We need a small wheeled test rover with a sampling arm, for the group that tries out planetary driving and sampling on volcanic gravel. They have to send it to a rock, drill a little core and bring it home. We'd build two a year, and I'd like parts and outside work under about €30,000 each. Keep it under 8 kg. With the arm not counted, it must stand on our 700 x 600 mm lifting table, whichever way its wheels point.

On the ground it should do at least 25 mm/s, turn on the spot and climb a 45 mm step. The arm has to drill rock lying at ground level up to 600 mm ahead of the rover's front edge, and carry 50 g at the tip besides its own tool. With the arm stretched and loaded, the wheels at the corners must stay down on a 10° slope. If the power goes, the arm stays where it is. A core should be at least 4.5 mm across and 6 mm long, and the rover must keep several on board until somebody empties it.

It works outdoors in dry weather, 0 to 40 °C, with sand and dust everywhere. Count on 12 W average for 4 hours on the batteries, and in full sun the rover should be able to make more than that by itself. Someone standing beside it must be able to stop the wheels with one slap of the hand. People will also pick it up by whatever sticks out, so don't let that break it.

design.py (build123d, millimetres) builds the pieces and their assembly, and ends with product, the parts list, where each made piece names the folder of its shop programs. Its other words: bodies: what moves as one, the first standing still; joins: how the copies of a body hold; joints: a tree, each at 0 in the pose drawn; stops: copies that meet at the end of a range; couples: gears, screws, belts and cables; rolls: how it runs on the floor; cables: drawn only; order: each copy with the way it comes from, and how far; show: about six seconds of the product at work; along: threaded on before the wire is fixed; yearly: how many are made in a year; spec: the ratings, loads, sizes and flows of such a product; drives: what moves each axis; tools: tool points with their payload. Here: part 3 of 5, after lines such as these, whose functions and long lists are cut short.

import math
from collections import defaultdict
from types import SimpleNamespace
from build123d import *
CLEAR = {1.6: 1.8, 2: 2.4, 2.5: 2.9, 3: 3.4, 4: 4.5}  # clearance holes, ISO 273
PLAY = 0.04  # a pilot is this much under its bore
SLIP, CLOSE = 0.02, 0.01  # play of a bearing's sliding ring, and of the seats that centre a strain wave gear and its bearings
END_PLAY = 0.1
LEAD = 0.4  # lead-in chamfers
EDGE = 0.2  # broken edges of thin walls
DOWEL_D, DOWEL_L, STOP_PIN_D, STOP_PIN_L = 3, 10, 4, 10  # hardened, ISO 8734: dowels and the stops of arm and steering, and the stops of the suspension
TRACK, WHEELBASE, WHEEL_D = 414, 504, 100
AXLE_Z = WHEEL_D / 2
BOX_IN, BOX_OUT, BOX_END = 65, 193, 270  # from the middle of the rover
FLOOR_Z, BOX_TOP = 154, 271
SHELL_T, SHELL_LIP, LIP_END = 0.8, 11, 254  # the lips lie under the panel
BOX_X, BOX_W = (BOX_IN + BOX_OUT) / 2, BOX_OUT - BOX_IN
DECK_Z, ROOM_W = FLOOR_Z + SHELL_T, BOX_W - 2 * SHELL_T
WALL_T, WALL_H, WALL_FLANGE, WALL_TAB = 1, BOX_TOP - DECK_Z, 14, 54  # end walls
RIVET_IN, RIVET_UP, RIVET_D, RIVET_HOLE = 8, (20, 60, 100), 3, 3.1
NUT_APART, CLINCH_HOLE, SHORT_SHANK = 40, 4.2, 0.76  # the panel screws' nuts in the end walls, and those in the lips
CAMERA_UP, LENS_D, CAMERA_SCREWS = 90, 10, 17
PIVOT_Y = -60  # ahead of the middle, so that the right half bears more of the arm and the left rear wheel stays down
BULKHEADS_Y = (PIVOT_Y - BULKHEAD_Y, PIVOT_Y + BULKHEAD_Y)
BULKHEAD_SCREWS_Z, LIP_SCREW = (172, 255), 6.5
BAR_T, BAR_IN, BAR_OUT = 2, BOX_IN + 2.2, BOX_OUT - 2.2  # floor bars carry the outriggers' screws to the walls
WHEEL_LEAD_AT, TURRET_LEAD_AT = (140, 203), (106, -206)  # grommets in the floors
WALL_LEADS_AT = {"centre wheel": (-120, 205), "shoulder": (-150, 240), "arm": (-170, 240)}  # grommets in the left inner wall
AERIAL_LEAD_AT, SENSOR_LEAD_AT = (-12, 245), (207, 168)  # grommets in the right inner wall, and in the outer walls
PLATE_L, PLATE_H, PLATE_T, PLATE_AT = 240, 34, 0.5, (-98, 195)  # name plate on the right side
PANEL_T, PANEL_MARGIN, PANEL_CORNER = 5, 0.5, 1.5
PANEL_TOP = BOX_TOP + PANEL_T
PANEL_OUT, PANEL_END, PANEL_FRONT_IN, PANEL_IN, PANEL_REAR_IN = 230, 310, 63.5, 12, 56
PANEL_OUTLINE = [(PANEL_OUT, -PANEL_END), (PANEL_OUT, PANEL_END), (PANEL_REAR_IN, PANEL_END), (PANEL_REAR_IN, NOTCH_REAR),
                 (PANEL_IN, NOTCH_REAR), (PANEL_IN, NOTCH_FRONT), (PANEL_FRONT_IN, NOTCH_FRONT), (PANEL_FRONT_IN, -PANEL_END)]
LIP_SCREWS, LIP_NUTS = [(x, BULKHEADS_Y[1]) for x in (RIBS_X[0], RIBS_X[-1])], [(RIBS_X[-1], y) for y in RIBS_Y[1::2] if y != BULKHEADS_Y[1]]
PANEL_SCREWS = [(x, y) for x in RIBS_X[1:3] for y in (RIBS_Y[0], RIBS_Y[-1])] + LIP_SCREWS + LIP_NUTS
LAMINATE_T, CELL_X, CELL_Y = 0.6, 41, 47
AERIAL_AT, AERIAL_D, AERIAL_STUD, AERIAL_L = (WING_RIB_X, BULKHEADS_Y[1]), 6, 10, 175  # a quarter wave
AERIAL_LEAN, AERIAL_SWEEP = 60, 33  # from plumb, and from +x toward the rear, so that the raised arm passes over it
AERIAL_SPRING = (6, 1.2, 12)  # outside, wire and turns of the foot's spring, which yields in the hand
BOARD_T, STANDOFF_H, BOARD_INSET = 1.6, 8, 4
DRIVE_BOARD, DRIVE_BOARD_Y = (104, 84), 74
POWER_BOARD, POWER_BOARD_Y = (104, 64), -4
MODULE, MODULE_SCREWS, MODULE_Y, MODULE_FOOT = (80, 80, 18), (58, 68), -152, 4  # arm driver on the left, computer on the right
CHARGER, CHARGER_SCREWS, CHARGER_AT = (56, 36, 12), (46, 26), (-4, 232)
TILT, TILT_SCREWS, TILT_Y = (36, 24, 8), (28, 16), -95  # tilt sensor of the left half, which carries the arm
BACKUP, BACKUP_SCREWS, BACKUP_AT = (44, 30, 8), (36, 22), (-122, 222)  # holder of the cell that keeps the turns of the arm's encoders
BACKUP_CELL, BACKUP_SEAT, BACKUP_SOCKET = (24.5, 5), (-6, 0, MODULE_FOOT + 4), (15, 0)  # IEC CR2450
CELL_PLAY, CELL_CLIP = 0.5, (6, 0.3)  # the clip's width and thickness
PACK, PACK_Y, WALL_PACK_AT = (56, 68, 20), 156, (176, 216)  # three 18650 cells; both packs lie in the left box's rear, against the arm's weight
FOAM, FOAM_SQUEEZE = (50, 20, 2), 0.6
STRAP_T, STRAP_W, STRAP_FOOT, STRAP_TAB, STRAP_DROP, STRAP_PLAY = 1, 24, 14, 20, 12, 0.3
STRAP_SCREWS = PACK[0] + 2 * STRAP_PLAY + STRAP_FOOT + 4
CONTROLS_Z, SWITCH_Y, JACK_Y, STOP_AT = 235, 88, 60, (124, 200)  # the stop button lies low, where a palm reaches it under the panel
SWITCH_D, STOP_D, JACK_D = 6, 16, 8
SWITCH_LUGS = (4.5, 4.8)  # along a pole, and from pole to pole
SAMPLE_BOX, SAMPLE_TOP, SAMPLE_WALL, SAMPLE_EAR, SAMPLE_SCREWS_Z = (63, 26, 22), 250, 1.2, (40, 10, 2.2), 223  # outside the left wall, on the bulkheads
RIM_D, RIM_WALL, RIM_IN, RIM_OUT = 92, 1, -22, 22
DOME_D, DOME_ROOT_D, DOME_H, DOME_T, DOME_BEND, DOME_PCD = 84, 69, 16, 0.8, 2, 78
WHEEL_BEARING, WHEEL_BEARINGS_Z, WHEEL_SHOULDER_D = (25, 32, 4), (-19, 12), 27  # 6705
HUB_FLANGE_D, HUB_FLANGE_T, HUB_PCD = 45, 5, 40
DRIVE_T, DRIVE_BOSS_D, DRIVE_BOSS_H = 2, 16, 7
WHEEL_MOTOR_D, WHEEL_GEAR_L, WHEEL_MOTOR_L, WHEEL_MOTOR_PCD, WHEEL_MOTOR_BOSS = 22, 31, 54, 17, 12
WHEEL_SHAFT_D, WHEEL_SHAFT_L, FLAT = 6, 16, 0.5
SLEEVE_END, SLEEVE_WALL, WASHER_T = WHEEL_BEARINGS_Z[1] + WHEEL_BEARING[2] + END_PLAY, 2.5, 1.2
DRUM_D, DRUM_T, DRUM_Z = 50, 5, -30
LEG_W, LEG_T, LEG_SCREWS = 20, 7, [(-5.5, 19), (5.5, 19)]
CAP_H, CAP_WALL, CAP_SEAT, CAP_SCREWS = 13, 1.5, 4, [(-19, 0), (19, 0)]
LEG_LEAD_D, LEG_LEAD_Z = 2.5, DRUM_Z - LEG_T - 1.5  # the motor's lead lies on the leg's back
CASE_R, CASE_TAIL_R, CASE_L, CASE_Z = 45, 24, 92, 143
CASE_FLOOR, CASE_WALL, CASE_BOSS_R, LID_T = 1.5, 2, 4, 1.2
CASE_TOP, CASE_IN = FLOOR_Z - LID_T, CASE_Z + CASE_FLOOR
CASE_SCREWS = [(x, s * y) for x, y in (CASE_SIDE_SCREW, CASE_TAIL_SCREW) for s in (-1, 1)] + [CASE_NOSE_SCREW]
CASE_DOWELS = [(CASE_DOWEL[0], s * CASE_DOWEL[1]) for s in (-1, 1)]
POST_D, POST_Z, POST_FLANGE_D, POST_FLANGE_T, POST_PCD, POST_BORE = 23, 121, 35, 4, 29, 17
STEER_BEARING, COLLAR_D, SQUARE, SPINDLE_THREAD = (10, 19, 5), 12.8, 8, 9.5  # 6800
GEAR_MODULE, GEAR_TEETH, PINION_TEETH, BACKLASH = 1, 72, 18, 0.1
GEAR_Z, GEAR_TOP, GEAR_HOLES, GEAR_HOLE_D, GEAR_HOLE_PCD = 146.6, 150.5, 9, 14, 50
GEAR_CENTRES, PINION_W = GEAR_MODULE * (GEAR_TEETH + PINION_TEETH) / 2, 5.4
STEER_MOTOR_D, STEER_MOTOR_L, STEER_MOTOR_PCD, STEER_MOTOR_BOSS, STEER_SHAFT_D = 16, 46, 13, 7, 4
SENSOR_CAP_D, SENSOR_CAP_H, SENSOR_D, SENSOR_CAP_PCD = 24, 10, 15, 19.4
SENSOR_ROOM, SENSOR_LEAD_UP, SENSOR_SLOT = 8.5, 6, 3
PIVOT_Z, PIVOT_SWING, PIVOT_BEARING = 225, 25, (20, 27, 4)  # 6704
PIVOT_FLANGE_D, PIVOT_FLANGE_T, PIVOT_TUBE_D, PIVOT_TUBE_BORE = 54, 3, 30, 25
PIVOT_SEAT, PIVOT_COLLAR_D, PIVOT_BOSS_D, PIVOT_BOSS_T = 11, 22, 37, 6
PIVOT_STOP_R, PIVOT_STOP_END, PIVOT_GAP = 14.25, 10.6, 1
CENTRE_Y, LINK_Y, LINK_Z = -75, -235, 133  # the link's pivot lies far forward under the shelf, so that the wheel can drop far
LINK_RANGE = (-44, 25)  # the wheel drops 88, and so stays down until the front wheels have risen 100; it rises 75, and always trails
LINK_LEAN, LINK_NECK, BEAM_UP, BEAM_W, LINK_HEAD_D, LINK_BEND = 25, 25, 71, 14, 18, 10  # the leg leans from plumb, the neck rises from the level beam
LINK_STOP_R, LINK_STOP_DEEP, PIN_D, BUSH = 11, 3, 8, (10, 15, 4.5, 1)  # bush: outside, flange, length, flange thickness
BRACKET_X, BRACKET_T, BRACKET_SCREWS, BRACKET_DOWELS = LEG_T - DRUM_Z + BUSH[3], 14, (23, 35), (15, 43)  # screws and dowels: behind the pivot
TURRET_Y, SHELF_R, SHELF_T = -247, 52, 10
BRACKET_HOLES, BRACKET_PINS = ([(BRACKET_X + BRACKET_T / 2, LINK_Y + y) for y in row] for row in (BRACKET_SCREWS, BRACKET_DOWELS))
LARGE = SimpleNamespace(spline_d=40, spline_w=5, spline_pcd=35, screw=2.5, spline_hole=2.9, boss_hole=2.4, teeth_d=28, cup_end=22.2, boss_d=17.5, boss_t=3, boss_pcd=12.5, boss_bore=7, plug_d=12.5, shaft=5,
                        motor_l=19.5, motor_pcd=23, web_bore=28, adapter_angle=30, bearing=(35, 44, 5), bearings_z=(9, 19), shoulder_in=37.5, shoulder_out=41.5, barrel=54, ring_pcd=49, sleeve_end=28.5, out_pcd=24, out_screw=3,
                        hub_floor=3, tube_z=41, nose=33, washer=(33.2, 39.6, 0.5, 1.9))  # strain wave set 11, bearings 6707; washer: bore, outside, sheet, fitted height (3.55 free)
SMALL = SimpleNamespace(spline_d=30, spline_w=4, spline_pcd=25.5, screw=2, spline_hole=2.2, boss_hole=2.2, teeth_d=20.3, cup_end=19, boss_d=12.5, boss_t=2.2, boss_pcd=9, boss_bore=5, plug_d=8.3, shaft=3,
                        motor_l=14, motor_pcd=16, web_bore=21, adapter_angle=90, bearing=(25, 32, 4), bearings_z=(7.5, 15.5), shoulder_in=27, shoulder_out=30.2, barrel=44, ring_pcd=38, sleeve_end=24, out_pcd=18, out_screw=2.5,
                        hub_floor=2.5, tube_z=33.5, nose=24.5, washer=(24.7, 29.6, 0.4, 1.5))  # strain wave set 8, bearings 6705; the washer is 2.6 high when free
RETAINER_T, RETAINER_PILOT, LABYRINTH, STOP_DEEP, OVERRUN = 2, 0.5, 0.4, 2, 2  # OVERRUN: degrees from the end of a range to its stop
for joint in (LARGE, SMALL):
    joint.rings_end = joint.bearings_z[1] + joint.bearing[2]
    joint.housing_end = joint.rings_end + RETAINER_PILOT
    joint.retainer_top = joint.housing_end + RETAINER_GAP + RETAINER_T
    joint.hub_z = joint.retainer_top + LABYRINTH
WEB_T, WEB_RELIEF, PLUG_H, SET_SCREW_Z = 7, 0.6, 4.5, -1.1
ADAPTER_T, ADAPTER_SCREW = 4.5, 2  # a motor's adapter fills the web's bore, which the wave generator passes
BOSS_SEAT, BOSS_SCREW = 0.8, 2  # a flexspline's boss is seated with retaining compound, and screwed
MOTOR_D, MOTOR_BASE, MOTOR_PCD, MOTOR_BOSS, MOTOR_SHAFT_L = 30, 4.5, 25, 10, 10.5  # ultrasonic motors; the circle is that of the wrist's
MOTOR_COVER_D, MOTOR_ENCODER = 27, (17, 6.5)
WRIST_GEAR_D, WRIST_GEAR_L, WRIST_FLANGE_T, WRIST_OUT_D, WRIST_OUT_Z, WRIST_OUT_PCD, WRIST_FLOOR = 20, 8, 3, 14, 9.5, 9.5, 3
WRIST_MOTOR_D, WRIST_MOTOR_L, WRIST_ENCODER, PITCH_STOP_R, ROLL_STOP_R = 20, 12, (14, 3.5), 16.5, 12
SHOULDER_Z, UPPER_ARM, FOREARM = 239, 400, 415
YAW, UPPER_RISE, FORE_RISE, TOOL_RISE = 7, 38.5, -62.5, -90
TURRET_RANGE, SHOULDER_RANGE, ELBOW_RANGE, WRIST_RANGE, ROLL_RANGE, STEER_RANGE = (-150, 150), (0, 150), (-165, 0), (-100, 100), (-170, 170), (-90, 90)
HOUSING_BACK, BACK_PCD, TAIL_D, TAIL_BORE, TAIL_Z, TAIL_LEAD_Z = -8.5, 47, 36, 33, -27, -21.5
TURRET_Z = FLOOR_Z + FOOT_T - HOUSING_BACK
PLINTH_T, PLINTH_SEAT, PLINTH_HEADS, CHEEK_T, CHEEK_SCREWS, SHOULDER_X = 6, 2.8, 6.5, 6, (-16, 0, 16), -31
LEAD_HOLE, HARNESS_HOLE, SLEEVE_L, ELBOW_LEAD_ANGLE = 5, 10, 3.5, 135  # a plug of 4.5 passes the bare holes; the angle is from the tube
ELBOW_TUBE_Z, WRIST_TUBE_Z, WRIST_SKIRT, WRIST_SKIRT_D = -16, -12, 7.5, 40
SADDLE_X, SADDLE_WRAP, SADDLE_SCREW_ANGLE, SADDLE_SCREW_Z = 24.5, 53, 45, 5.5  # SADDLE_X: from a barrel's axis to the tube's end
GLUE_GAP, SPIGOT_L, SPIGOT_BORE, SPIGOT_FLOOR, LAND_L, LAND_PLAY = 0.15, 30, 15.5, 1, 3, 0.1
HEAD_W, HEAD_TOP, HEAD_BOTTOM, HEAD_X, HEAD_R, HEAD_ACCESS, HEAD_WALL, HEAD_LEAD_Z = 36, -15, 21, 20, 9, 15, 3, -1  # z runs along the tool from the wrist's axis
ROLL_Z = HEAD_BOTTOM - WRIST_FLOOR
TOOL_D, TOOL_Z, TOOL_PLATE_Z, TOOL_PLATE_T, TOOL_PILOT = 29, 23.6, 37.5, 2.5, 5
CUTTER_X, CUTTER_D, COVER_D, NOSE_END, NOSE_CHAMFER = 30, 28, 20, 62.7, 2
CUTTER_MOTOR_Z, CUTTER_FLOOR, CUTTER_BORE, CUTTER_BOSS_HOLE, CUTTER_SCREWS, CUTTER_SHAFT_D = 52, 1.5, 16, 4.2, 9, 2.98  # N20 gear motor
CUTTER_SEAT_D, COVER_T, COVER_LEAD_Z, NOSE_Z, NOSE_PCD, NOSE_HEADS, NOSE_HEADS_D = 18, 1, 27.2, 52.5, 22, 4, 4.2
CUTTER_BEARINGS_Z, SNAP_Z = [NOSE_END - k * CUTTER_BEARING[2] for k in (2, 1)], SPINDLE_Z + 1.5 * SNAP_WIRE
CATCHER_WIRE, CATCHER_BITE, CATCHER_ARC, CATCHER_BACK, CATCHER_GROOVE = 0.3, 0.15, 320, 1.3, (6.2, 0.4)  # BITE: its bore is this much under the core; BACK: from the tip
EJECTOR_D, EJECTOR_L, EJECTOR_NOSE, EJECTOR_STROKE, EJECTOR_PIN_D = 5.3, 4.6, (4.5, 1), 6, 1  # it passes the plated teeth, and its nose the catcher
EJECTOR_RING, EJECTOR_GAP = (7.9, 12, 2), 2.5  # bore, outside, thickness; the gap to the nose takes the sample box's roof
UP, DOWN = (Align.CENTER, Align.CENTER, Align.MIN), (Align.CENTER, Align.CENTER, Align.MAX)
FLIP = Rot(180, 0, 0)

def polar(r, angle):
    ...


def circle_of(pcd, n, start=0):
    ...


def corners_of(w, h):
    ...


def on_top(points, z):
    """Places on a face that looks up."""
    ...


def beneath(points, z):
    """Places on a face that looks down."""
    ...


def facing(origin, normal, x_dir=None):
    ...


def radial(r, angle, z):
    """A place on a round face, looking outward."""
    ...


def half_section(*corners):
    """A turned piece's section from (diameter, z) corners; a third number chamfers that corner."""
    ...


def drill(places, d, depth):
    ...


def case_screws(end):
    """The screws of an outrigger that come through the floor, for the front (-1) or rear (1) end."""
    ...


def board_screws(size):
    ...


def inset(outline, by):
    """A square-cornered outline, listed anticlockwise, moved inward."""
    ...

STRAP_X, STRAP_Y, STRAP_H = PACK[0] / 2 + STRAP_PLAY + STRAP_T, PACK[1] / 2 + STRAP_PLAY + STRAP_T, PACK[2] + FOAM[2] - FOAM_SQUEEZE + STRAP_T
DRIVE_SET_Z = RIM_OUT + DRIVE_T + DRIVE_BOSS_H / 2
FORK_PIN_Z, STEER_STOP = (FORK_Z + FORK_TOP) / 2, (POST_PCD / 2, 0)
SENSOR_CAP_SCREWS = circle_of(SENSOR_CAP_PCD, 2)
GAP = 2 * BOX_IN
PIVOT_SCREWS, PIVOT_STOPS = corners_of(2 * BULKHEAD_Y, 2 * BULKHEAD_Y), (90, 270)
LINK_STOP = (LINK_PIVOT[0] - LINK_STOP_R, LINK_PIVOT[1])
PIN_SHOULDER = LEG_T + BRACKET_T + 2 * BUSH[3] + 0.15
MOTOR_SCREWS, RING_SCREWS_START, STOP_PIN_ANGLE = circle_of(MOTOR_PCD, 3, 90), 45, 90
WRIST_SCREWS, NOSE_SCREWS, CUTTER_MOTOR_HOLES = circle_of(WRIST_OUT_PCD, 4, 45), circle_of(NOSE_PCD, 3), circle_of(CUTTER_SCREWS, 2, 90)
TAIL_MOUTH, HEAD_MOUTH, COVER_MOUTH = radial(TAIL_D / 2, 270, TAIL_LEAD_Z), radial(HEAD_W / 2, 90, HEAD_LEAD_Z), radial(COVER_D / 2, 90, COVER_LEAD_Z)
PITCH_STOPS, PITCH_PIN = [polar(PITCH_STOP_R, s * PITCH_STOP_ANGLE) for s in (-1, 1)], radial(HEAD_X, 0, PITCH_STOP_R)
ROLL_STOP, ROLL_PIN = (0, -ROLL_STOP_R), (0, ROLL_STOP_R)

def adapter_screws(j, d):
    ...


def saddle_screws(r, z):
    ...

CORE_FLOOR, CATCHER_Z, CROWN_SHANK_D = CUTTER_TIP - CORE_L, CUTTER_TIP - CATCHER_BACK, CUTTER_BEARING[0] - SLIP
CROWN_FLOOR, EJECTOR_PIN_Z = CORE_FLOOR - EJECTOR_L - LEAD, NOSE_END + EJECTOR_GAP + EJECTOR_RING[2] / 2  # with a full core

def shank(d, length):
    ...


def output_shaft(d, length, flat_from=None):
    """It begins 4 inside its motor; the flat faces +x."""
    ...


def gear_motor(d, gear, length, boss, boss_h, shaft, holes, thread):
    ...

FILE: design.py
WHEEL_MOTOR_HOLES, STEER_MOTOR_HOLES = circle_of(WHEEL_MOTOR_PCD, 3, 90), circle_of(STEER_MOTOR_PCD, 2, 90)


def make_wheel_motor():
    return gear_motor(WHEEL_MOTOR_D, WHEEL_GEAR_L, WHEEL_MOTOR_L, WHEEL_MOTOR_BOSS, 2, WHEEL_SHAFT_D, WHEEL_MOTOR_HOLES, 2.5)


def make_steering_motor():
    return gear_motor(STEER_MOTOR_D, STEER_MOTOR_L / 2, STEER_MOTOR_L, STEER_MOTOR_BOSS, LID_T, STEER_SHAFT_D, STEER_MOTOR_HOLES, 2)


def make_cutter_motor():
    with BuildPart() as motor:
        Box(10, 12, 9, align=DOWN)
        with BuildSketch(Plane.XY.offset(-9)):
            Circle(6)
            Rectangle(10, 13, mode=Mode.INTERSECT)
        extrude(amount=-15)
        with Locations((0, -4, -24), (0, 4, -24)):
            Box(1.8, 0.4, 3, align=DOWN)
        Cylinder(2, 0.8, align=UP)
        drill([Pos(0, 0, 0.8)], 3.1, 4.9)
        drill([Pos(0, 0, -2.45)], 7, 1.65)
        drill(on_top(CUTTER_MOTOR_HOLES, 0), 1.6, 2.2)
    return motor.part


def make_cutter_motor_shaft():
    """With the last wheel of its gear, which lies behind the motor's front plate."""
    with BuildPart() as shaft:
        add(output_shaft(CUTTER_SHAFT_D, 10, 1))
        with Locations((0, 0, -4)):
            Cylinder(3.4, 1.5, align=UP)
    return shaft.part


def ultrasonic_motor(shaft, base, d, encoder, length, holes):
    """Base, rotor cover of diameter d and encoder (diameter, length), behind the face on z = 0."""
    cover = encoder[1] - length
    with BuildPart() as motor:
        revolve(half_section((shaft + 0.1, -4.1), (shaft + 0.1, 2), (MOTOR_BOSS - CLOSE, 2, EDGE), (MOTOR_BOSS - CLOSE, 0), (MOTOR_D, 0, EDGE), (MOTOR_D, -base), (d, -base),
                             (d, cover, LEAD), (encoder[0], cover), (encoder[0], -length, LEAD), (0, -length), (0, -4.1)), Axis.Z)
        drill(on_top(holes, 0), 2, base)
    return motor.part


def joint_motor(j):
    return ultrasonic_motor(j.shaft, MOTOR_BASE, MOTOR_COVER_D, MOTOR_ENCODER, j.motor_l, circle_of(j.motor_pcd, 3))


def make_wrist_motor():
    return ultrasonic_motor(SMALL.shaft, WRIST_FLANGE_T, WRIST_MOTOR_D, WRIST_ENCODER, WRIST_MOTOR_L, MOTOR_SCREWS)


def circular_spline(j):
    with BuildPart() as ring:  # its fine teeth, and the flexspline's, are drawn as smooth faces
        revolve(half_section((j.teeth_d + 0.05, 0), (j.spline_d - CLOSE, 0, 0.3), (j.spline_d - CLOSE, j.spline_w, 0.3), (j.teeth_d + 0.05, j.spline_w)), Axis.Z)
        drill(on_top(circle_of(j.spline_pcd, 6), j.spline_w), j.spline_hole, j.spline_w)
    return ring.part


def flexspline(j):
    d, wall, bottom = j.teeth_d - 0.15, 0.35, j.cup_end - 1.5
    with BuildPart() as cup:
        revolve(half_section((d - 2 * wall, 0), (d, 0), (d, bottom, 0.8), (j.boss_d - CLOSE, bottom), (j.boss_d - CLOSE, j.cup_end, EDGE), (j.boss_bore, j.cup_end), (j.boss_bore, j.cup_end - j.boss_t),
                             (j.boss_d + 0.6, j.cup_end - j.boss_t), (j.boss_d + 0.6, bottom - wall), (d - 2 * wall, bottom - wall, 0.6)), Axis.Z)
        drill(on_top(circle_of(j.boss_pcd, 6), j.cup_end), j.boss_hole, j.boss_t)
    return cup.part


def wave_generator(j):
    d, race = j.teeth_d - 1, 0.82 * j.teeth_d
    with BuildPart() as plug:
        revolve(half_section((j.shaft + CLOSE / 2, -PLUG_H), (j.plug_d, -PLUG_H), (j.plug_d, 0.3), (d, 0.3), (d, j.spline_w), (race + 1.2, j.spline_w), (race + 1.2, j.spline_w - 1), (race - 1.2, j.spline_w - 1),
                             (race - 1.2, j.spline_w), (j.shaft + CLOSE / 2, j.spline_w)), Axis.Z)
        drill([facing((0, -j.plug_d / 2, SET_SCREW_Z), (0, -1, 0))], 2, j.plug_d / 2)
    return plug.part


def make_wrist_gear_case():
    d = WRIST_GEAR_D - PLAY
    with BuildPart() as case:
        revolve(half_section((MOTOR_BOSS, -WRIST_FLANGE_T), (MOTOR_D - 0.4, -WRIST_FLANGE_T, EDGE), (MOTOR_D - 0.4, 0, EDGE), (d, 0), (d, WRIST_GEAR_L, LEAD), (WRIST_OUT_D + 0.1, WRIST_GEAR_L),
                             (WRIST_OUT_D + 0.1, 7), (17.1, 7), (17.1, 3.9), (15, 3.9), (15, -0.6), (MOTOR_BOSS, -0.6)), Axis.Z)
        drill(on_top(MOTOR_SCREWS, 0), CLEAR[2], WRIST_FLANGE_T)
    return case.part


def make_wrist_gear_output():
    d = WRIST_OUT_D - PLAY
    with BuildPart() as output:
        revolve(half_section((4, 4), (17, 4), (17, 6.9), (d, 6.9), (d, WRIST_OUT_Z, EDGE), (0, WRIST_OUT_Z), (0, 8), (4, 8)), Axis.Z)
        drill(on_top(WRIST_SCREWS, WRIST_OUT_Z), 2, 4.6)
    return output.part


def make_wrist_gear_input():
    with BuildPart() as plug:
        with BuildSketch(Plane.XY.offset(-0.5)):
            Circle(7.4)
            Circle(SMALL.shaft / 2 + 0.01, mode=Mode.SUBTRACT)
            with Locations((SMALL.shaft / 2 - FLAT + 0.01, 0)):
                Rectangle(1, SMALL.shaft, align=(Align.MIN, Align.CENTER))  # drives on the shaft's flat
        extrude(amount=4.4)
    return plug.part


def make_magnet_screw():
    with BuildPart() as screw:
        revolve(half_section(*shank(4, 8), (4, 0), (12, 0), (12, 4, LEAD), (0, 4)), Axis.Z)
        with Locations((0, 0, 4)):
            Box(12, 1, 1, align=DOWN, mode=Mode.SUBTRACT)
    return screw.part

def make_angle_sensor():
    with BuildPart() as sensor:
        Cylinder(SENSOR_D / 2 - 0.05, 4.5, align=DOWN)
        Box(5, 4, 6, align=DOWN)
    return sensor.part


def make_camera():
    """The lens looks along +z through the wall, whose inner face is z = 0."""
    with BuildPart() as camera:
        Box(CAMERA_SCREWS + 6, 20, 16, align=DOWN)
        fillet(camera.edges().filter_by(Axis.Z), 2)
        Cylinder(LENS_D / 2, WALL_T + 1, align=UP)
        drill([Pos(0, 0, WALL_T + 1)], LENS_D - 3, 0.6)
        drill(on_top(circle_of(CAMERA_SCREWS, 2), 0), 2, 4)
    return camera.part


def electronics_case(size, screws, sockets):
    """Stands on four tapped feet; its keyed sockets are sunk into the top."""
    with BuildPart() as case:
        with Locations((0, 0, MODULE_FOOT)):
            Box(*size, align=UP)
        fillet(case.edges().filter_by(Axis.Z), 3)
        with Locations(*corners_of(*screws)):
            Cylinder(3, MODULE_FOOT, align=UP)
        drill(beneath(corners_of(*screws), 0), 3, 5.5)
        with Locations(*on_top(sockets, MODULE_FOOT + size[2])):
            Box(9, 5, 4, align=DOWN, mode=Mode.SUBTRACT)
    return case.part


MODULE_SOCKETS, CHARGER_SOCKETS = [(x, y) for y in (-30, 30) for x in (-24, -8, 8, 24)], [(0, 0), (14, 0)]


def make_backup_holder():
    """The cell slides in from -x, over the minus contact and under the sprung plus clip."""
    (d, high), (width, t) = BACKUP_CELL, CELL_CLIP
    bay = d + CELL_PLAY
    with BuildPart() as holder:
        add(electronics_case(BACKUP, BACKUP_SCREWS, [BACKUP_SOCKET]))
        with Locations(BACKUP_SEAT):
            Box(bay / 2 + 4 * t, width, high + t, align=(Align.MIN, Align.CENTER, Align.MIN))
            Cylinder(width / 2, high + t, align=UP)
            Cylinder(bay / 2, high, align=UP, mode=Mode.SUBTRACT)
            Box(BACKUP[0], bay, high, align=(Align.MAX, Align.CENTER, Align.MIN), mode=Mode.SUBTRACT)
    return holder.part


def make_backup_cell():
    d, high = BACKUP_CELL
    with BuildPart() as cell:
        revolve(half_section((0, 0), (d, 0, EDGE), (d, high, EDGE), (0, high)), Axis.Z)
    return cell.part


def make_battery_pack():
    with BuildPart() as pack:
        Box(*PACK, align=UP)
        fillet(pack.edges().filter_by(Axis.Y), 8)
    return pack.part


def make_battery_pad():
    with BuildPart() as pad:
        Box(*FOAM, align=DOWN)
    return pad.part


def make_cable_tie():
    """Closed round a leg and its wheel's lead, in the wheel's coordinates."""
    peak = LEG_LEAD_Z - LEG_LEAD_D / 2 - 0.1
    with BuildPart() as tie:
        with BuildSketch(Plane.XZ):
            loop = Polygon((-LEG_W / 2, DRUM_Z), (-LEG_W / 2, DRUM_Z - LEG_T), (-1.5, peak), (1.5, peak), (LEG_W / 2, DRUM_Z - LEG_T), (LEG_W / 2, DRUM_Z), align=None)
            offset(amount=1)
            add(loop, mode=Mode.SUBTRACT)
        extrude(amount=1.25, both=True)
        with Locations((LEG_W / 2 + 0.5, 0, DRUM_Z - LEG_T / 2)):
            Box(3.6, 4.7, 5, align=(Align.MIN, Align.CENTER, Align.CENTER))
    return tie.part


def make_main_switch():
    """The panel's outer face is z = 0, as for the stop button and the jack."""
    with BuildPart() as switch:
        revolve(half_section((0, -SHELL_T), (SWITCH_D, -SHELL_T), (SWITCH_D, 6), (2.7, 6), (3.2, 15, 0.8), (0, 15)), Axis.Z)
        with Locations((0, 0, -SHELL_T)):
            Box(13, 12, 10, align=DOWN)
            with GridLocations(*SWITCH_LUGS, 3, 2):
                Box(0.8, 2, 15, align=DOWN)
    return switch.part


def make_stop_button():
    with BuildPart() as button:
        revolve(half_section((0, -22), (STOP_D - 2, -22), (STOP_D - 2, -9), (STOP_D, -9), (STOP_D, 0), (20, 0), (20, 5, 1), (13, 5), (13, 9), (26, 9, 1), (26, 17, 3), (0, 17)), Axis.Z)
        with Locations((-4, 0, -22), (4, 0, -22)):
            Box(0.5, 2.8, 6, align=DOWN)
    return button.part


def make_charging_jack():
    with BuildPart() as jack:
        revolve(half_section((0, -13), (6.5, -13), (6.5, -8), (JACK_D, -8), (JACK_D, 0), (10, 0), (10, 2), (5.7, 2), (5.7, -7), (2, -7), (2, 0), (0, 0)), Axis.Z)
    return jack.part


def make_aerial():
    d, wire, turns = AERIAL_SPRING
    with BuildPart() as aerial:
        revolve(half_section((0, -AERIAL_STUD), (AERIAL_D, -AERIAL_STUD), (AERIAL_D, 0), (10, 0), (10, 5, 1.5), (0, 5)), Axis.Z)
        with Locations(Pos(0, 0, 4) * Rot(0, AERIAL_LEAN, 0)):
            Cylinder((d - wire) / 2, turns * wire, align=UP)
            with Locations(*[(0, 0, k * wire) for k in range(turns)]):  # the spring's turns are drawn as rings
                Cylinder(d / 2, 0.8 * wire, align=UP)
            Cylinder(0.6, AERIAL_L, align=UP)
            with Locations((0, 0, 0.7 * AERIAL_L)):
                Cylinder(1.8, 8, align=UP)  # loading coil
    return aerial.part


def solar_laminate(side):
    with BuildPart() as laminate:
        with BuildSketch():
            Polygon(*[(side * x, y) for x, y in inset(PANEL_OUTLINE, PANEL_MARGIN)][::side], align=None)
            with Locations(*[(side * x, y) for x, y in PANEL_SCREWS]):
                Circle(3.6, mode=Mode.SUBTRACT)
            if side < 0:
                with Locations((-AERIAL_AT[0], AERIAL_AT[1])):
                    Circle(6, mode=Mode.SUBTRACT)
        extrude(amount=LAMINATE_T)
        with BuildSketch(Plane.XY.offset(LAMINATE_T)):  # gaps between the cells
            with Locations(*[(side * (PANEL_OUT - PANEL_MARGIN - k * CELL_X), 0) for k in (1, 2, 3, 4)]):
                Rectangle(0.8, 2 * PANEL_END)
            with GridLocations(0, CELL_Y, 1, 12):
                Rectangle(2 * PANEL_OUT, 0.8)
        extrude(amount=-0.15, mode=Mode.SUBTRACT)
    return laminate.part


# ---- Where each copy goes, and in what order

PLACES, BODIES, JOINS, JOINTS, COUPLES, DRIVES, STOPS, CABLES = defaultdict(list), defaultdict(list), [], [], [], [], [], []
LEFT, RIGHT = "left half", "right half"
BODIES[LEFT] = []
X, Y, Z = Vector(1, 0, 0), Vector(0, 1, 0), Vector(0, 0, 1)
OUTWARD_X = facing((0, 0, 0), X, Y)  # z along +x, y up


def point(frame, at=(0, 0, 0)):
    return [round(v, 4) for v in (frame * Pos(*at)).position]


def way(frame, along=Z):
    return [round(v, 6) for v in (frame * Pos(*along)).position - frame.position]


def fit(piece, body, *places):
    """Adds copies of a piece to a body, and gives their names."""
    names = [f"{piece}-{len(PLACES[piece]) + k + 1}" for k in range(len(places))]
    PLACES[piece] += places
    BODIES[body] += names
    return names


def put(names, frame=None, along=Z, travel=60):
    return {"put": names, "from": way(frame, along), "travel": travel} if frame else {"put": names}


def group(name, steps, frame, along=Z, travel=60):
    """Built aside, then brought in as one."""
    return [{"group": name, "steps": steps}, put(["@" + name], frame, along, travel)]


def fasten(screw, body, frame, places, travel=40):
    """Screws that all come along their own axis from one side."""
    return put(fit(screw, body, *[frame * place for place in places]), frame * places[0], Z, travel)


def bearing(name, inner_body, outer_body, place, shaft=(), seat=()):
    """The rings are pressed onto the shaft or into the seat that is named."""
    inner, outer = fit(f"{name} inner ring", inner_body, place), fit(f"{name} outer ring", outer_body, place)
    join("press", inner, shaft)
    join("press", outer, seat)
    return inner + outer


def join(how, these, those):
    JOINS.extend([a, b, how] for a in these for b in those)


def hinge(name, on, moves, frame, along=Z, **more):
    JOINTS.append({"name": name, "type": "hinge", "on": on, "moves": moves, "at": point(frame), "axis": way(frame, along), **more})


def from_pose(limits, pose):
    return [limits[0] - pose, limits[1] - pose]


TIE_AT = 50  # from the axle


def wheel_unit(name, carrier, frame, leg):
    """Builds a wheel round its motor, screws it to the leg of a fork or of the centre link, and ties its lead to that leg."""
    face = frame * Pos(0, 0, SLEEVE_END - SLEEVE_WALL)
    sleeve, motor, shaft = fit("Motor sleeve", carrier, frame), fit("Wheel motor", carrier, face), fit("Wheel motor shaft", name, face)
    rim, tyre, ring = fit("Rim", name, frame), fit("Tyre", name, frame), fit("Dust ring", carrier, frame)
    seat = fit("Wheel hub", name, frame)
    rings = [bearing("Wheel bearing", carrier, name, frame * Pos(0, 0, z), seat=seat) for z in WHEEL_BEARINGS_Z]
    hub = [put(seat), put(rings[0], frame, -Z), put(rings[1], frame)]
    steps = [put(sleeve), put(motor + shaft, frame, -Z, 80), put(ring, frame), *group(f"{name} hub", hub, frame),
             put(fit("Sleeve plate", carrier, frame * Pos(0, 0, SLEEVE_END)), frame), fasten("Cap screw M2.5x8 with thread lock", carrier, frame, on_top(WHEEL_MOTOR_HOLES, SLEEVE_END + WASHER_T)),
             put(rim, frame), put(fit("Drive flange", name, frame), frame), fasten("Cap screw M2.5x8 with thread lock", name, frame, on_top(circle_of(HUB_PCD, 4, 45), RIM_OUT + DRIVE_T)),
             fasten("Set screw M4x5 with thread lock", name, frame, [facing((WHEEL_SHAFT_D / 2 - FLAT + 5, 0, DRIVE_SET_Z), X)], 50),
             put(fit("Hub cap", name, frame * Pos(0, 0, RIM_OUT + DOME_H) * FLIP), frame), fasten("Pan screw M2x4 with thread lock", name, frame, on_top(circle_of(DOME_PCD, 4, 45), RIM_OUT + DOME_T)), put(tyre, frame, Z, 80)]
    cap, tie = fit("Motor cap", carrier, frame * Pos(0, 0, DRUM_Z)), fit("Cable tie", carrier, frame * Pos(0, TIE_AT))
    join("glue", cap, leg)
    join("tie", tie, leg)
    join("glue", tyre, rim)
    join("press", ring, sleeve)
    hinge(name, carrier, name, frame, Z * way(frame)[0])
    DRIVES.append({"joint": name, "by": motor + shaft, "rated": 1, "peak": 2, "speed": 33, "brake": False})
    return [*group(name, steps, frame, Z, 90), fasten("Button screw M3x12 with thread lock", carrier, frame, beneath(LEG_SCREWS, DRUM_Z - LEG_T), 25),
            put(cap, frame, -Z, 25), fasten("Cap screw M2.5x8 with thread lock", carrier, frame, beneath(CAP_SCREWS, DRUM_Z - CAP_SEAT), 25),
            {"put": tie, "in_place": "tied"}]


def corner_frame(side, end):
    return Pos(side * TRACK / 2, end * WHEELBASE / 2) * Rot(0, 0, 0 if side > 0 else 180)


def sensor_frame(side, end):
    """+y points toward the middle of the box."""
    return Pos(side * TRACK / 2, end * WHEELBASE / 2, FLOOR_Z) * Rot(0, 0, 0 if end < 0 else 180)


def corner_name(side, end):
    return f"{'front' if end < 0 else 'rear'} {'left' if side > 0 else 'right'}"


def corner_unit(half, side, end):
    """Outrigger, steering and wheel, screwed under a corner of a box."""
    frame, name = corner_frame(side, end), corner_name(side, end)
    steering, pinion_body = f"{name} steering", f"{name} pinion"
    motor_place, cap_place = frame * Pos(-GEAR_CENTRES, 0, FLOOR_Z) * FLIP, sensor_frame(side, end)
    case, gear, dowels = fit("Outrigger", half, frame), fit("Steering gear", steering, frame), fit("Dowel 3x10", half, *[frame * p for p in on_top(CASE_DOWELS, FLOOR_Z - DOWEL_L - 0.1)])
    motor, shaft = fit("Steering motor", half, motor_place), fit("Steering motor shaft", pinion_body, motor_place * Rot(0, 0, -180 / PINION_TEETH))
    pinion = fit("Steering pinion", pinion_body, frame * Pos(-GEAR_CENTRES, 0, GEAR_TOP - PINION_W) * Rot(0, 0, 180 / PINION_TEETH))
    cap, sensor = fit("Sensor cap", half, cap_place), fit("Steering angle sensor", half, cap_place * Pos(0, 0, SENSOR_ROOM))
    fork, spindle, pin = fit("Fork", steering, frame), fit("Steering spindle", steering, frame), fit("Spring pin", steering, frame * facing((0, LEG_W / 2, FORK_PIN_Z), Y))
    lid = [put(fit("Outrigger lid", half, frame * Pos(0, 0, CASE_TOP))), put(motor + shaft, frame),
           fasten("Pan screw M2x4 with thread lock", half, frame * Pos(-GEAR_CENTRES, 0), beneath(STEER_MOTOR_HOLES, CASE_TOP)), put(pinion, frame, -Z),
           *group(f"{name} sensor", [put(cap), put(sensor, frame, -Z)], frame), fasten("Pan screw M2x4 with thread lock", half, frame, beneath(SENSOR_CAP_SCREWS, CASE_TOP))]
    under_box = [(side * x - TRACK / 2 * side, y - end * WHEELBASE / 2) for x, y in case_screws(end)]
    outside = [(x, y) for x, y in CASE_SCREWS if not any(math.dist((side * x, side * y), p) < 1 for p in under_box)]
    post, stop = fit("Wheel post", half, frame), fit("Dowel 3x10", half, frame * Pos(*STEER_STOP, CASE_Z - POST_FLANGE_T + EDGE))
    rings = [bearing("Steering bearing", steering, half, frame * Pos(0, 0, z), seat=post) for z in (POST_Z, CASE_IN - STEER_BEARING[2])]
    steps = [put(post), put(stop, frame), put(rings[0], frame, -Z), put(rings[1], frame), put(spindle, frame, -Z), put(case, frame),
             fasten("Button screw M2.5x5 with thread lock", half, frame, on_top(circle_of(POST_PCD, 4, 45), CASE_IN)), put(gear, frame), fasten("Magnet screw", steering, frame, [Pos(0, 0, GEAR_TOP + END_PLAY / 2)]),
             put(dowels, frame), *group(f"{name} lid", lid, frame), fasten("Button screw M3x10 with thread lock", half, frame, on_top(outside, FLOOR_Z)),
             put(fork, frame, -Z), put(pin, frame, Y), *wheel_unit(f"{name} wheel", steering, frame * Pos(0, 0, AXLE_Z) * OUTWARD_X, fork)]
    join("press", dowels, case)
    join("press", stop, post)
    join("glue", pinion, shaft)
    join("press", pin, fork + spindle)
    join("glue", sensor, cap)
    hinge(steering, half, steering, frame * Pos(0, 0, POST_Z), range=list(STEER_RANGE))
    hinge(pinion_body, half, pinion_body, frame * Pos(-GEAR_CENTRES, 0, GEAR_TOP))
    COUPLES.append({"follows": pinion_body, "drive": steering, "ratio": -GEAR_TEETH / PINION_TEETH, "between": pinion + gear})
    DRIVES.append({"joint": steering, "by": motor + shaft, "rated": 1.1, "peak": 1.8, "speed": 30, "brake": False})
    return [*group(f"{name} corner", steps, frame, -Z, 70), fasten("Button screw M3x10 with thread lock", half, Pos(), on_top([(side * x, y) for x, y in case_screws(end)], DECK_Z + BAR_T), 140)]


def board_frame(side, y):
    return Pos(side * BOX_X, y, DECK_Z + STANDOFF_H)


def board_unit(piece, size, half, side, y):
    frame, holes = board_frame(side, y), board_screws(size)
    return [put(fit("Standoff", half, *[frame * p for p in on_top(holes, -STANDOFF_H)]), frame, Z, 130), fasten("Button screw M3x5 with thread lock", half, frame, beneath(holes, -STANDOFF_H - SHELL_T)),
            put(fit(piece, half, frame), frame, Z, 130), fasten("Button screw M3x5 with thread lock", half, frame, on_top(holes, BOARD_T), 130)]


def wall_frame(side, end):
    return facing((side * BOX_X, end * BOX_END, DECK_Z), -end * Y, end * X)


def side_wall(x, y, z, normal):
    return facing((x, y, z), normal * X, normal * Y)


def box_unit(half, side):
    """A box with its frames, floor bars, end walls, cameras and drive board."""
    shell, word = fit(f"{'Left' if side > 0 else 'Right'} shell", half, Pos(side * BOX_X, 0, FLOOR_Z)), "left" if side > 0 else "right"
    steps = [put(shell)]
    for end, y in zip((-1, 1), BULKHEADS_Y):
        bar = fit("Floor bar", half, facing((0, 0, DECK_Z + BAR_T / 2), side * end * Z, side * X))
        join("glue", bar, shell)
        steps += [put(fit("Bulkhead", half, facing((side * BOX_X, y, DECK_Z), -side * Y, side * X)), Pos(), end * Y, BOX_END - end * PIVOT_Y), put(bar, Pos(), end * Y, 70)]
    steps += [fasten("Button screw M3x6 with thread lock", half, Pos(), [side_wall(side * BOX_OUT, y, z, side) for y in BULKHEADS_Y for z in BULKHEAD_SCREWS_Z]),
              fasten("Button screw M3x6 with thread lock", half, Pos(), beneath([(side * BOX_X, y) for y in BULKHEADS_Y], FLOOR_Z))]
    nuts = fit("Short clinch nut", half, *beneath([(side * x, y) for x, y in LIP_NUTS], BOX_TOP - SHELL_T))  # set with a hand squeezer, once the bulkheads have passed
    join("press", nuts, shell)
    steps += [{"put": nuts, "path": [[0, 0, -5], [-side * BOX_W / 4, 0, 0], [0, 0, 30]]}]
    for end in (-1, 1):
        frame = wall_frame(side, end)
        wall = fit("End wall", half, frame)
        nuts = fit("Clinch nut", half, *[frame * facing((s * NUT_APART / 2, WALL_H - WALL_T, RIVET_IN), -Y) for s in (-1, 1)])
        join("press", nuts, wall)
        steps += group(f"{corner_name(side, end)} wall", [put(wall), put(nuts, frame, -Y, 10), put(fit("Camera", half, frame * Pos(0, CAMERA_UP, WALL_T) * FLIP), frame),
                                                          fasten("Pan screw M2x4 with thread lock", half, frame * Pos(0, CAMERA_UP), beneath(circle_of(CAMERA_SCREWS, 2), 0))], frame, -Z)
        for x, normal in ((BOX_IN, -side), (BOX_OUT, side)):
            steps += [fasten("Blind rivet", half, Pos(), [side_wall(side * x, end * (BOX_END - RIVET_IN), DECK_Z + up, normal) for up in RIVET_UP], 15)]
    floor_leads = [(side * WHEEL_LEAD_AT[0], end * WHEEL_LEAD_AT[1]) for end in (-1, 1)] + [TURRET_LEAD_AT] * (side > 0)
    steps += [fasten("Grommet", half, Pos(), beneath(floor_leads, FLOOR_Z), 15),
              fasten("Small grommet", half, Pos(), [side_wall(side * BOX_OUT, end * SENSOR_LEAD_AT[0], SENSOR_LEAD_AT[1], side) for end in (-1, 1)], 15)]
    return steps + board_unit("Drive board", DRIVE_BOARD, half, side, DRIVE_BOARD_Y)


FLOOR_PACK, WALL_PACK = Pos(BOX_X, PACK_Y, DECK_Z), side_wall(BOX_OUT - SHELL_T, *WALL_PACK_AT, -1) * Rot(0, 0, 90)


def pack_unit(name, frame):
    """The strap presses the pack onto the shell through a foam pad."""
    strap, pad = fit("Battery strap", LEFT, frame * Pos(0, 0, STRAP_H) * FLIP), fit("Battery pad", LEFT, frame * Pos(0, 0, STRAP_H - STRAP_T))
    nuts, way_out = fit("Clinch nut", LEFT, *[frame * p for p in on_top(circle_of(STRAP_SCREWS, 2), STRAP_T)]), [way(frame, 30 * Z), [0, 0, 130]]
    join("press", nuts, strap)
    join("glue", pad, strap)
    return [{"put": fit("Battery pack", LEFT, frame), "path": way_out}, {"group": name, "steps": [put(strap), put(nuts, frame), put(pad, frame, -Z)]}, {"put": ["@" + name], "path": way_out},
            fasten("Button screw M3x5 with thread lock", LEFT, frame, beneath(circle_of(STRAP_SCREWS, 2), -SHELL_T))]


def module_frame(side):
    return Pos(side * BOX_X, MODULE_Y, DECK_Z)


def module_unit(piece, half, frame, screws=MODULE_SCREWS):
    return [put(fit(piece, half, frame), frame, Z, 130), fasten("Button screw M3x5 with thread lock", half, frame, beneath(corners_of(*screws), -SHELL_T))]


CHARGER_FRAME, BACKUP_FRAME = (side_wall(BOX_OUT - SHELL_T, *at, -1) for at in (CHARGER_AT, BACKUP_AT))
TILT_FRAME, SAMPLE_FRAME = Pos(BOX_X, TILT_Y, DECK_Z), Pos(BOX_OUT, PIVOT_Y, SAMPLE_TOP)
SWITCH_FRAME, STOP_FRAME, JACK_FRAME = (side_wall(BOX_OUT, *at, 1) for at in ((SWITCH_Y, CONTROLS_Z), STOP_AT, (JACK_Y, CONTROLS_Z)))
RIGHT_STOP_FRAME = side_wall(-BOX_OUT, *STOP_AT, -1)


def controls():
    behind = Pos(0, 0, -SHELL_T) * FLIP
    holder, cell = fit("Backup holder", LEFT, BACKUP_FRAME), fit("Backup cell", LEFT, BACKUP_FRAME * Pos(*BACKUP_SEAT))
    join("clamp", holder, cell)
    return [*board_unit("Power board", POWER_BOARD, LEFT, 1, POWER_BOARD_Y), *module_unit("Tilt sensor", LEFT, TILT_FRAME, TILT_SCREWS),
            put(fit("Charge controller", LEFT, CHARGER_FRAME), Pos(), -X, 20) | {"path": [[-20, 0, 0], [0, 0, 80]]},
            fasten("Button screw M3x5 with thread lock", LEFT, CHARGER_FRAME, beneath(corners_of(*CHARGER_SCREWS), -SHELL_T)),
            {"group": "backup", "steps": [put(holder), put(cell, BACKUP_FRAME, -X, 35)]}, {"put": ["@backup"], "path": [[-20, 0, 0], [0, 0, 80]]},
            fasten("Button screw M3x5 with thread lock", LEFT, BACKUP_FRAME, beneath(corners_of(*BACKUP_SCREWS), -SHELL_T)),
            put(fit("Sample box", LEFT, SAMPLE_FRAME), Pos(), X), fasten("Button screw M3x10 with thread lock", LEFT, Pos(), [side_wall(BOX_OUT + SAMPLE_EAR[2], y, SAMPLE_SCREWS_Z, 1) for y in BULKHEADS_Y], 80),
            {"put": fit("Main switch", LEFT, SWITCH_FRAME), "path": [[-30, 0, 0], [0, 0, 80]]}, put(fit("Switch nut", LEFT, SWITCH_FRAME), SWITCH_FRAME),
            put(fit("Stop button", LEFT, STOP_FRAME), STOP_FRAME), {"put": fit("Stop button nut", LEFT, STOP_FRAME * behind), "path": [[-35, 0, 0], [0, 0, 80]]},
            put(fit("Charging jack", LEFT, JACK_FRAME), JACK_FRAME), {"put": fit("Jack nut", LEFT, JACK_FRAME * behind), "path": [[-35, 0, 0], [0, 0, 80]]},
            *[fasten("Harness grommet" if name == "arm" else "Grommet", LEFT, Pos(), [side_wall(BOX_IN, *at, -1)], 10) for name, at in WALL_LEADS_AT.items()]]


def panel_unit(half, side):
    word = "Left" if side > 0 else "Right"
    tray, laminate = fit(f"{word} panel tray", half, Pos(0, 0, BOX_TOP)), fit(f"{word} solar laminate", half, Pos(0, 0, PANEL_TOP))
    join("glue", laminate, tray)
    steps = [put(tray), put(laminate, Pos())]
    if side < 0:
        foot = Pos(-AERIAL_AT[0], AERIAL_AT[1], PANEL_TOP)
        steps += [put(fit("Aerial", half, foot * Rot(0, 0, AERIAL_SWEEP)), foot, Z, 20), put(fit("Switch nut", half, foot * Pos(0, 0, -PANEL_T) * FLIP), foot, -Z, 20)]
    return [*group(f"{word.lower()} panel", steps, Pos(), Z, 25), fasten("Button screw M3x10 with thread lock", half, Pos(), on_top([(side * x, y) for x, y in PANEL_SCREWS], PANEL_TOP))]


PIVOT = Pos(-BOX_IN, PIVOT_Y, PIVOT_Z) * OUTWARD_X


def pivot_tube_unit():
    tube = fit("Pivot tube", LEFT, PIVOT)
    rings = [bearing("Pivot bearing", RIGHT, LEFT, PIVOT * Pos(0, 0, z), seat=tube) for z in (PIVOT_SEAT, GAP - PIVOT_BEARING[2])]
    steps = [put(tube), put(rings[0], PIVOT, -Z), put(rings[1], PIVOT)]
    return [*group("pivot tube", steps, PIVOT, -Z), fasten("Button screw M3x10 with thread lock", LEFT, PIVOT, beneath(PIVOT_SCREWS, GAP - PIVOT_FLANGE_T), 130)]


def right_half():
    shaft, pins = fit("Pivot shaft", RIGHT, PIVOT), fit("Stop pin 4x10", RIGHT, *[PIVOT * Pos(*polar(PIVOT_STOP_R, angle), 0.1) for angle in PIVOT_STOPS])
    plate = fit("Name plate", RIGHT, side_wall(-BOX_OUT, *PLATE_AT, -1))
    join("press", pins, shaft)
    join("glue", plate, ["Right shell-1"])
    hinge("body pivot", LEFT, RIGHT, PIVOT, range=[-PIVOT_SWING, PIVOT_SWING], holds_by="load", lifted=True)
    STOPS.extend({"joint": "body pivot", "at": s * PIVOT_SWING, "between": [pins[0], "Pivot tube-1"]} for s in (-1, 1))
    steps = [*box_unit(RIGHT, -1), *module_unit("Computer", RIGHT, module_frame(-1)), fasten("Grommet", RIGHT, Pos(), [side_wall(-BOX_IN, *AERIAL_LEAD_AT, 1)], 10),
             put(plate, Pos(), -X), put(fit("Stop button", RIGHT, RIGHT_STOP_FRAME), RIGHT_STOP_FRAME),
             {"put": fit("Stop button nut", RIGHT, RIGHT_STOP_FRAME * Pos(0, 0, -SHELL_T) * FLIP), "path": [[35, 0, 0], [0, 0, 80]]},
             *group("pivot shaft", [put(shaft), put(pins, PIVOT, -Z)], PIVOT),
             fasten("Button screw M3x10 with thread lock", RIGHT, PIVOT, on_top(PIVOT_SCREWS, PIVOT_FLANGE_T), 140), *corner_unit(RIGHT, -1, -1), *corner_unit(RIGHT, -1, 1)]
    return [*group(RIGHT, steps, PIVOT, -Z, 150), {"put": fit("Circlip", RIGHT, PIVOT * Pos(0, 0, GAP + END_PLAY)), "path": [[30, 0, 0], [0, 0, 80]]}]


CENTRE_AXLE = Pos(0, CENTRE_Y, AXLE_Z) * Rot(0, 0, 180) * OUTWARD_X
CENTRE_WHEEL = CENTRE_AXLE * Rot(0, 0, -LINK_LEAN)
SHELF = Pos(0, 0, FLOOR_Z)


def centre_link_unit():
    name, link_place, frame = "centre link", CENTRE_AXLE * Pos(0, 0, DRUM_Z), Pos(BRACKET_X, LINK_Y, LINK_Z) * OUTWARD_X
    pin_place = frame * Pos(0, 0, -BUSH[3] - LEG_T)
    link, pin, stop = fit("Centre link", name, link_place), fit("Link pin", name, pin_place), fit("Stop pin 4x10", name, link_place * Pos(*LINK_STOP, -LEG_T - 3.5))
    bracket, bushes = fit("Link bracket", LEFT, frame), fit("Link bush", LEFT, frame * FLIP, frame * Pos(0, 0, BRACKET_T))
    join("press", pin + stop, link)
    join("press", bushes, bracket)
    hinge(name, LEFT, name, frame, range=list(LINK_RANGE), holds_by="load", lifted=True)  # the ground swings it, as it does the body pivot
    STOPS.extend({"joint": name, "at": angle, "between": stop + bracket} for angle in LINK_RANGE)
    steps = [put(bracket), put(bushes[:1], frame, -Z), put(bushes[1:], frame),
             *group(name, [put(link), put(pin, frame, -Z), put(stop, frame), *wheel_unit("centre wheel", name, CENTRE_WHEEL, link)], frame, -Z, 40),
             put(fit("Washer M6", name, pin_place * Pos(0, 0, PIN_SHOULDER)), frame), put(fit("Lock nut M6", name, pin_place * Pos(0, 0, PIN_SHOULDER + 1.6)), frame)]
    return [*group("fifth wheel", steps, SHELF, -Z), fasten("Button screw M4x16 with thread lock", LEFT, SHELF, on_top(BRACKET_HOLES, 0))]


# ---- The arm's frames: z along the joint's axis, x along the direction given in degrees above level

def pitch_frame(base, across, length, rise):
    """The next joint's frame: further along the axis by across, and along x by length, with its own x turned to rise."""
    return base * Pos(length, 0, across) * Rot(0, 0, -rise)


TURRET = Pos(0, TURRET_Y, TURRET_Z) * Rot(0, 0, 90)
ARM = Pos(0, TURRET_Y) * Rot(0, 0, YAW)
SHOULDER = ARM * facing((SHOULDER_X, 0, SHOULDER_Z), X, -Y)
SHOULDER_HUB = pitch_frame(SHOULDER, 0, 0, UPPER_RISE)
ELBOW = pitch_frame(SHOULDER_HUB, LARGE.tube_z - ELBOW_TUBE_Z, UPPER_ARM, 180)
ELBOW_HUB = pitch_frame(ELBOW, 0, 0, FORE_RISE - UPPER_RISE - 180)
WRIST = pitch_frame(ELBOW_HUB, SMALL.tube_z - WRIST_TUBE_Z, FOREARM, 180)
HEAD = pitch_frame(WRIST, WRIST_OUT_Z - BOSS_SEAT + HEAD_X, 0, TOOL_RISE - FORE_RISE - 180) * facing((0, 0, 0), X, -Z)
CUTTER = HEAD * Pos(CUTTER_X, 0, CUTTER_MOTOR_Z)


def capped(piece, body, owner, place):
    cap = fit(piece, body, place)
    join("press", cap, owner)
    return put(cap, place, Z, 20)


def sleeved(piece, body, owner, mouth):
    """A slit sleeve goes round the leads and is bedded in their hole."""
    sleeve = fit(piece, body, mouth * Pos(0, 0, -SLEEVE_L - EDGE))
    join("glue", sleeve, owner)
    return put(sleeve, mouth, Z, 15)


def pinned(piece, body, owner, frame, places, along=Z):
    pins = fit(piece, body, *[frame * place for place in places])
    join("press", pins, owner)
    return put(pins, frame * places[0], along, 20)


def reducer_joint(name, j, fixed, moving, frame, turn, housing, limits, rated, peak):
    """The circular spline, then the flexspline, still round, with its sleeve and bearings; the mesh is seen through the web's bore.
    The wave generator comes last, on its motor, and is turned as it enters. turn is the output's angle in the housing."""
    size, rotor, out, face = "Large" if j is LARGE else "Small", f"{name} rotor", frame * Rot(0, 0, turn), frame * Pos(0, 0, -WEB_T)
    motor, shaft = fit(f"{size} ultrasonic motor", fixed, face), fit(f"{size} ultrasonic motor shaft", rotor, face * Rot(0, 0, -90))
    plug, cup, sleeve = fit(f"{size} wave generator", rotor, frame), fit(f"{size} flexspline", moving, out), fit(f"{size} sleeve", moving, out)
    rings = [bearing(f"{size} joint bearing", moving, fixed, frame * Pos(0, 0, z), tight) for z, tight in zip(j.bearings_z, (sleeve, ()))]
    output = [put(sleeve), put(cup, frame, -Z), fasten(f"Cap screw M{BOSS_SCREW}x{8 if j is LARGE else 6} with thread lock", moving, out, beneath(circle_of(j.boss_pcd, 6), j.cup_end - j.boss_t)),
              put(rings[0], frame), put(fit(f"{size} spacer", fixed, frame * Pos(0, 0, j.bearings_z[0] + j.bearing[2])), frame), put(rings[1], frame)]
    grub = fit("Set screw M2x3 with thread lock", rotor, frame * facing((0, FLAT - j.shaft / 2 - 3, SET_SCREW_Z), -Y))
    join("glue", cup, sleeve)
    axis = Z if name == "turret" else -Z
    hinge(name, fixed, moving, frame, axis, range=limits)
    hinge(rotor, fixed, rotor, frame, axis)
    COUPLES.append({"follows": rotor, "drive": name, "ratio": -100, "between": plug + cup, "unit": True})
    DRIVES.append({"joint": name, "by": motor + shaft, "rated": rated, "peak": peak, "speed": 15, "brake": True})  # the motor's own friction is the brake, here and in the wrist
    drive = [put(motor + shaft), put(fit(f"{size} motor adapter", fixed, frame), frame), fasten("Cap screw M2x8 with thread lock", fixed, frame, on_top(circle_of(j.motor_pcd, 3), ADAPTER_T - WEB_T)),
             put(plug, frame), put(grub, frame, -Y, 40)]
    return [put(housing), put(fit(f"{size} circular spline", fixed, frame), frame),
            fasten(f"Cap screw M{j.screw}x{10 if j is LARGE else 8} with thread lock", fixed, frame, on_top(circle_of(j.spline_pcd, 6), j.spline_w)), *group(f"{name} output", output, frame),
            pinned("Dowel 3x10", fixed, housing, frame, on_top([polar(j.ring_pcd / 2, STOP_PIN_ANGLE)], j.hub_z + STOP_DEEP - 0.5 - DOWEL_L)), put(fit(f"{size} retainer", fixed, frame), frame),
            fasten("Countersunk screw M2x6 with thread lock", fixed, frame, on_top(circle_of(j.ring_pcd, 4, RING_SCREWS_START), j.retainer_top)),
            *group(f"{name} motor", drive, frame, -Z), *[fasten("Pan screw M2x16 with thread lock", fixed, frame, [place]) for place in adapter_screws(j, j.barrel)],
            put(fit(f"{size} wave washer", moving, out * Pos(0, 0, j.rings_end)), frame)]

def wrist_joint(name, fixed, moving, frame, turn, along, limits):
    """Gear and motor into a housing from behind, held by the same three screws. The motor stalls, and its brake slips, before the gear's teeth jump."""
    rotor, face = f"{name} rotor", frame * Pos(0, 0, -WRIST_FLANGE_T)
    motor, shaft = fit("Wrist ultrasonic motor", fixed, face), fit("Wrist ultrasonic motor shaft", rotor, face)
    output, plug = fit("Wrist gear output", moving, frame * Rot(0, 0, turn)), fit("Wrist gear wave generator", rotor, frame)
    hinge(name, fixed, moving, frame, along, range=limits)
    hinge(rotor, fixed, rotor, frame, along)
    COUPLES.append({"follows": rotor, "drive": name, "ratio": -50, "between": plug + output, "unit": True})
    DRIVES.append({"joint": name, "by": motor + shaft, "rated": 0.5, "peak": 0.9, "speed": 30, "brake": True})
    return [put(fit("Wrist gear case", fixed, frame) + output + plug, frame, -Z), put(motor + shaft, frame, -Z), fasten("Cap screw M2x10 with thread lock", fixed, frame, on_top(MOTOR_SCREWS, WRIST_FLOOR))]


def hub_on(hub, body, j, frame):
    return [put(hub, frame), fasten(f"Cap screw M{j.out_screw}x8 with thread lock", body, frame, on_top(circle_of(j.out_pcd, 4, 45), j.sleeve_end + j.hub_floor))]


def link_between(body, piece, root, tip, name, outer):
    """A tube with its two saddles, bonded aside, is screwed to the barrel at root; then the group that the steps of outer build is screwed to its tip."""
    tube, saddles = fit(piece, body, root * radial(SADDLE_X, 0, 0)), fit("Tube saddle", body, root, tip)
    pilots = fit("Saddle pilot", body, *[end * radial(SADDLE_X + SPIGOT_FLOOR, 0, 0) for end in (root, tip)])
    join("glue", tube, saddles)
    bonded, screws = [put(tube)], []
    for k, end in enumerate((root, tip)):
        join("glue", [pilots[k]], [saddles[k]])
        bonded += group(f"{body} saddle {k + 1}", [put([saddles[k]]), put([pilots[k]], end, X)], end, -X)
        screws += [[fasten("Button screw M2.5x6 with thread lock", body, end, places, 20) for places in (saddle_screws(SADDLE_X, 0)[:2], saddle_screws(SADDLE_X, 0)[2:])]]
    return [*group(f"{body} link", bonded, root, X), *screws[0], *group(name, outer, root, X), *screws[1]]


def core_drill():
    axis = HEAD * Pos(CUTTER_X, 0)
    body, nose, cover = fit("Tool body", "tool", HEAD), fit("Cutter nose", "tool", axis), fit("Cutter cover", "tool", axis)
    motor, shaft = fit("Cutter motor", "tool", CUTTER), fit("Cutter motor shaft", "cutter", CUTTER)
    rings = [bearing("Cutter bearing", "cutter", "tool", axis * Pos(0, 0, z), seat=nose) for z in CUTTER_BEARINGS_Z]
    out = axis * Pos(0, 0, EJECTOR_PIN_Z + EJECTOR_STROKE)  # the crown is empty, and the ejector has fallen to its stop
    drill_bit, ejector, ring = fit("Cutter crown", "cutter", axis), fit("Core ejector", "ejector", out), fit("Ejector ring", "ejector", out)
    pin = fit("Ejector pin", "ejector", out * radial(EJECTOR_RING[1] / 2, 0, 0))
    crown = [put(drill_bit), put(ejector, axis, Z, 15), put(ring, axis, Z, 15), put(pin, axis, X, 20), put(fit("Core catcher", "cutter", axis * Pos(0, 0, CATCHER_Z - CATCHER_WIRE / 2)), axis, Z, 10)]
    spindle = [put(nose), put(rings[0], axis), put(rings[1], axis), *group("crown", crown, axis), put(fit("Snap ring", "cutter", axis * Pos(0, 0, SNAP_Z)), axis, -Z, 10)]
    join("press", cover, body)
    join("press", pin, ejector + ring)
    hinge("cutter", "tool", "cutter", CUTTER)
    JOINTS.append({"name": "ejector", "type": "slide", "on": "cutter", "moves": "ejector", "at": point(out), "axis": way(out, -Z), "range": [0, EJECTOR_STROKE], "holds_by": "load"})
    STOPS.extend({"joint": "ejector", "at": at, "between": pin + drill_bit} for at in (0, EJECTOR_STROKE))
    DRIVES.append({"joint": "cutter", "by": motor + shaft, "rated": 0.03, "peak": 0.12, "speed": 1500, "brake": False})
    return [put(body), put(motor + shaft, axis, -Z), fasten("Pan screw M1.6x3 with thread lock", "tool", CUTTER, on_top(CUTTER_MOTOR_HOLES, CUTTER_FLOOR)), put(cover, axis, -Z),
            sleeved("Cable sleeve", "tool", cover, axis * COVER_MOUTH), *group("cutter spindle", spindle, axis), fasten("Cap screw M2x10 with thread lock", "tool", axis, on_top(NOSE_SCREWS, NOSE_END - NOSE_HEADS))]


def hand(housing, head):
    """Wrist pitch, roll and the tool."""
    neck, pin = fit("Tool neck", "tool", HEAD), "Stop pin 2x8"
    stops = [put(head), pinned(pin, "wrist head", head, HEAD, [PITCH_PIN * Pos(0, 0, TAIL_BORE / 2 - HEAD_X + END_PLAY)]), pinned(pin, "wrist head", head, HEAD, on_top([ROLL_STOP], ROLL_Z + END_PLAY))]
    return [put(housing), pinned(pin, "forearm", housing, WRIST, on_top(PITCH_STOPS, END_PLAY)),
            *wrist_joint("wrist pitch", "forearm", "wrist head", WRIST, FORE_RISE + 180 - TOOL_RISE, -Z, from_pose(WRIST_RANGE, TOOL_RISE - FORE_RISE)), *group("head", stops, WRIST),
            fasten("Cap screw M2x6 with thread lock", "wrist head", HEAD * facing((HEAD_X, 0, 0), X, Y), beneath(WRIST_SCREWS, -HEAD_WALL), 50), capped("Head plug", "wrist head", head, HEAD * facing((-HEAD_W / 2, 0, 0), -X)),
            *wrist_joint("tool roll", "wrist head", "tool", HEAD * Pos(0, 0, ROLL_Z), 0, Z, list(ROLL_RANGE)),
            *group("neck", [put(neck), pinned(pin, "tool", neck, HEAD, on_top([ROLL_PIN], TOOL_Z), -Z)], HEAD), *group("tool", core_drill(), HEAD),
            fasten("Cap screw M2x16 with thread lock", "tool", HEAD, on_top(WRIST_SCREWS, TOOL_PLATE_Z + TOOL_PLATE_T))]
